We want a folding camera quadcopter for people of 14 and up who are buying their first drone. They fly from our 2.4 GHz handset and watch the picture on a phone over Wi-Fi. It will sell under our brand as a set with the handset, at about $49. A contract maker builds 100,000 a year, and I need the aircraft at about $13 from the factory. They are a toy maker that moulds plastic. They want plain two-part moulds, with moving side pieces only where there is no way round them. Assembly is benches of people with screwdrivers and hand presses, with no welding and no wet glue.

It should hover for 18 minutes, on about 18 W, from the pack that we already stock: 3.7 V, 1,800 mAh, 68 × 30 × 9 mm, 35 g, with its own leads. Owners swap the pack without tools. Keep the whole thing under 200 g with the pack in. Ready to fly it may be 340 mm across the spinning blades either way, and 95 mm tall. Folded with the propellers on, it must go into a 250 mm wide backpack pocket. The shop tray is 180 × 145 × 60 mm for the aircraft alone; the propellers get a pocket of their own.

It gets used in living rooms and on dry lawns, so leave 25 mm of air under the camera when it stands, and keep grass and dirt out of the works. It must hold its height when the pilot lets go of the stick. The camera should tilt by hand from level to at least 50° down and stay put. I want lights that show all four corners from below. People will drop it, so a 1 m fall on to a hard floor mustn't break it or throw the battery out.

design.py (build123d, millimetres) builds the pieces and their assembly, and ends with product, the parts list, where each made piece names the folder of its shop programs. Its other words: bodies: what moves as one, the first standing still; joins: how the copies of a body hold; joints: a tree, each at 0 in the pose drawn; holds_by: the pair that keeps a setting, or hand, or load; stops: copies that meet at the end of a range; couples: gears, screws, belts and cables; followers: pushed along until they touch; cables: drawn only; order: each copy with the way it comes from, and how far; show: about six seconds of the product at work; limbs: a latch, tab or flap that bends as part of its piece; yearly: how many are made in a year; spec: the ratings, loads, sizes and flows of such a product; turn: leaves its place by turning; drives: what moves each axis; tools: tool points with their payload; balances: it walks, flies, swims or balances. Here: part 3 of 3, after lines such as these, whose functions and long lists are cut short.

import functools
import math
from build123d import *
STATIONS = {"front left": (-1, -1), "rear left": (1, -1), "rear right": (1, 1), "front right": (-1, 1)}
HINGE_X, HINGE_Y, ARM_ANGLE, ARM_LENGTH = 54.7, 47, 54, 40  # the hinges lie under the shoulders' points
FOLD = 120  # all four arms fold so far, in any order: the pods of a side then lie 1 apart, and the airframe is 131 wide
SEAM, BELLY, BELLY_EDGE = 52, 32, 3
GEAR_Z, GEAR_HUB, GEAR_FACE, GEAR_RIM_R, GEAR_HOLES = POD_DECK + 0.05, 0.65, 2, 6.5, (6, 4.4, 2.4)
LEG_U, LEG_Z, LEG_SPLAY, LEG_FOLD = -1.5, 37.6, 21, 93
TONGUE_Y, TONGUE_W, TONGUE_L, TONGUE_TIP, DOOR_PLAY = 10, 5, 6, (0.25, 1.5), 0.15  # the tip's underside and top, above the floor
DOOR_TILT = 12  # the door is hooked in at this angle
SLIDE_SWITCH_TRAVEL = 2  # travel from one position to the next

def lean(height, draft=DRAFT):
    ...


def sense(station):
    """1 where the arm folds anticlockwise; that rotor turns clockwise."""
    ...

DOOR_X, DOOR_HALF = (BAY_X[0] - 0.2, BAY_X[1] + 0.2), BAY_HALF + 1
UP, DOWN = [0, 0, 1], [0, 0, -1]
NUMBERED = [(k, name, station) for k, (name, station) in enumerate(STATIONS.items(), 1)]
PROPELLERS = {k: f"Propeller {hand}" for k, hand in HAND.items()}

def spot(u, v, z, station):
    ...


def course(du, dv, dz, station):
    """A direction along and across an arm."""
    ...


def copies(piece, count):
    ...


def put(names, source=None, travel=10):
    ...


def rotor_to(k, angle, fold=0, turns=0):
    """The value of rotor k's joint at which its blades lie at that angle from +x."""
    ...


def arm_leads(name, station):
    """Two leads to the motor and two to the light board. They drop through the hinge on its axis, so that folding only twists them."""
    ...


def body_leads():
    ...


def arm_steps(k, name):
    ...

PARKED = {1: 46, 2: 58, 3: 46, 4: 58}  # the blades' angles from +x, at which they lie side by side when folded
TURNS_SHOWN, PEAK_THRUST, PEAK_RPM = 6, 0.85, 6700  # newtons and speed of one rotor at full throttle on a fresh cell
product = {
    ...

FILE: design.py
    # VBAT: the cell, 3.7 V, 5 A in hover and 10 A at peak, through its protection board, the BT2.0 pair, the flying lead and shunt R11 to the flight board's planes.
    #   Each motor (2.6 A at peak) hangs between VBAT and its MOSFET, Q1 to Q4 with flyback diodes, on its own EH plug, J1 to J4.
    #   Each light board (12 mA) hangs between VBAT and Q5, on its own PicoBlade plug, J11 to J14.
    # VSW: VBAT behind the slide switch, 0.35 A, for the regulator and, by the ZH plug J6, the video board, which feeds the camera.
    # +3V0: regulator U5, 40 mA, for controller, inertial chip, barometer and receiver, all on the flight board.
    # Stop: with the switch off, or on the transmitter's stop key, the gates are pulled low and the motors stand. No brakes or encoders.
    # Stall: U6 amplifies the shunt's drop for the controller. A blocked motor draws 3 A more than its throttle explains; after 0.3 s all four are cut.
    "cables": [lead for _, name, station in NUMBERED for lead in arm_leads(name, station)] + body_leads(),
    "order": [
        put("Lower shell-1"),
        put(copies("Leg", 4), DOWN, 12),
        *[put(f"Leg screw-{k}", course(0, -sense(station), 0, station), 20) for k, _, station in NUMBERED],
        {"group": "camera", "steps": [put("Camera front-1"), put("Camera module-1", [1, 0, 0]), put("Camera back-1", [1, 0, 0]), put(copies("Camera screw", 2), [1, 0, 0], 16),
                                      put("Friction ring-1", [0, -1, 0], 4), put("Friction ring-2", [0, 1, 0], 4)]},
        put("@camera", UP, 30), put("Camera keeper-1", UP, 20), put(copies("Keeper screw", 2), UP, 16),
        put("Video board-1", UP, 20), put(copies("Video screw", 2), UP, 24), put("Camera plug-1", UP), put("Switch cap-1", UP, 28),
        {"group": "flight board", "steps": [put("Flight board-1"), put(copies("Motor socket", 4) + copies("Light socket", 4), UP), put("Video socket-1", UP), put(["Switch-1", "Switch lever-1"], DOWN)]},
        put("@flight board", UP, 20), put(copies("Board screw", 4), UP, 16), put("Video plug-1", UP),
        *[step for k, name, _ in NUMBERED for step in (arm_steps(k, name), put(f"@{name} arm", UP, 24))],
        put(copies("Motor plug", 4) + copies("Light plug", 4), UP),
        {"group": "upper shell", "steps": [put("Upper shell-1"), put("Barometer foam-1", DOWN)]},
        put("@upper shell", UP, 35), put(copies("Hinge screw", 4), UP, 20), put(copies("Shell screw", 4), DOWN, 28),
        put(list(PROPELLERS.values()), UP, 12), put(copies("Propeller screw", 4), UP, 12),
        {"group": "battery plugs", "steps": [put("Battery socket-1"), put("Battery plug-1", [0, 1, 0])]},  # mated outside the bay
        put("@battery plugs", DOWN, 12), put("Battery-1", DOWN, 16),
        {"group": "door", "steps": [put("Battery door-1"), put(copies("Battery pad", 2), UP)]},
        {"put": ["@door"], "turn": {"at": [DOOR_X[0], 0, BELLY], "axis": [0, 1, 0], "angle": DOOR_TILT}, "path": [[TONGUE_L + 1.2, 0, -lean(TONGUE_L + 1.2, DOOR_TILT)], [0, 0, -15]]},
    ],
    "show": [
        {"move": {"power": SLIDE_SWITCH_TRAVEL}, "light": True, "seconds": 0.3},
        {"move": {"camera tilt": 45, **{f"{name} rotor": rotor_to(k, PARKED[k], 0, TURNS_SHOWN) for k, name, _ in NUMBERED}}, "seconds": 3, "steady": True},
        {"move": {"camera tilt": 0, **{f"{name} arm": FOLD for k, name, _ in NUMBERED}, **{f"{name} leg": LEG_FOLD for _, name, _ in NUMBERED},
                  **{f"{name} rotor": rotor_to(k, PARKED[k], FOLD, TURNS_SHOWN) for k, name, _ in NUMBERED}}, "seconds": 1.5},
        {"move": {**{f"{name} {joint}": 0 for _, name, _ in NUMBERED for joint in ("arm", "leg")},
                  **{f"{name} rotor": rotor_to(k, PARKED[k], 0, TURNS_SHOWN) for k, name, _ in NUMBERED}}, "seconds": 1.2},
    ],
    "spec": {"grams": 155, "volts": 3.7, "watts": 18, "run_hours": 0.3, "loads": [
        {"on": "Rotor shaft-1", "newtons": PEAK_THRUST, "way": UP, "at": spot(ARM_LENGTH, 0, GEAR_Z, STATIONS["front left"])}]},
}
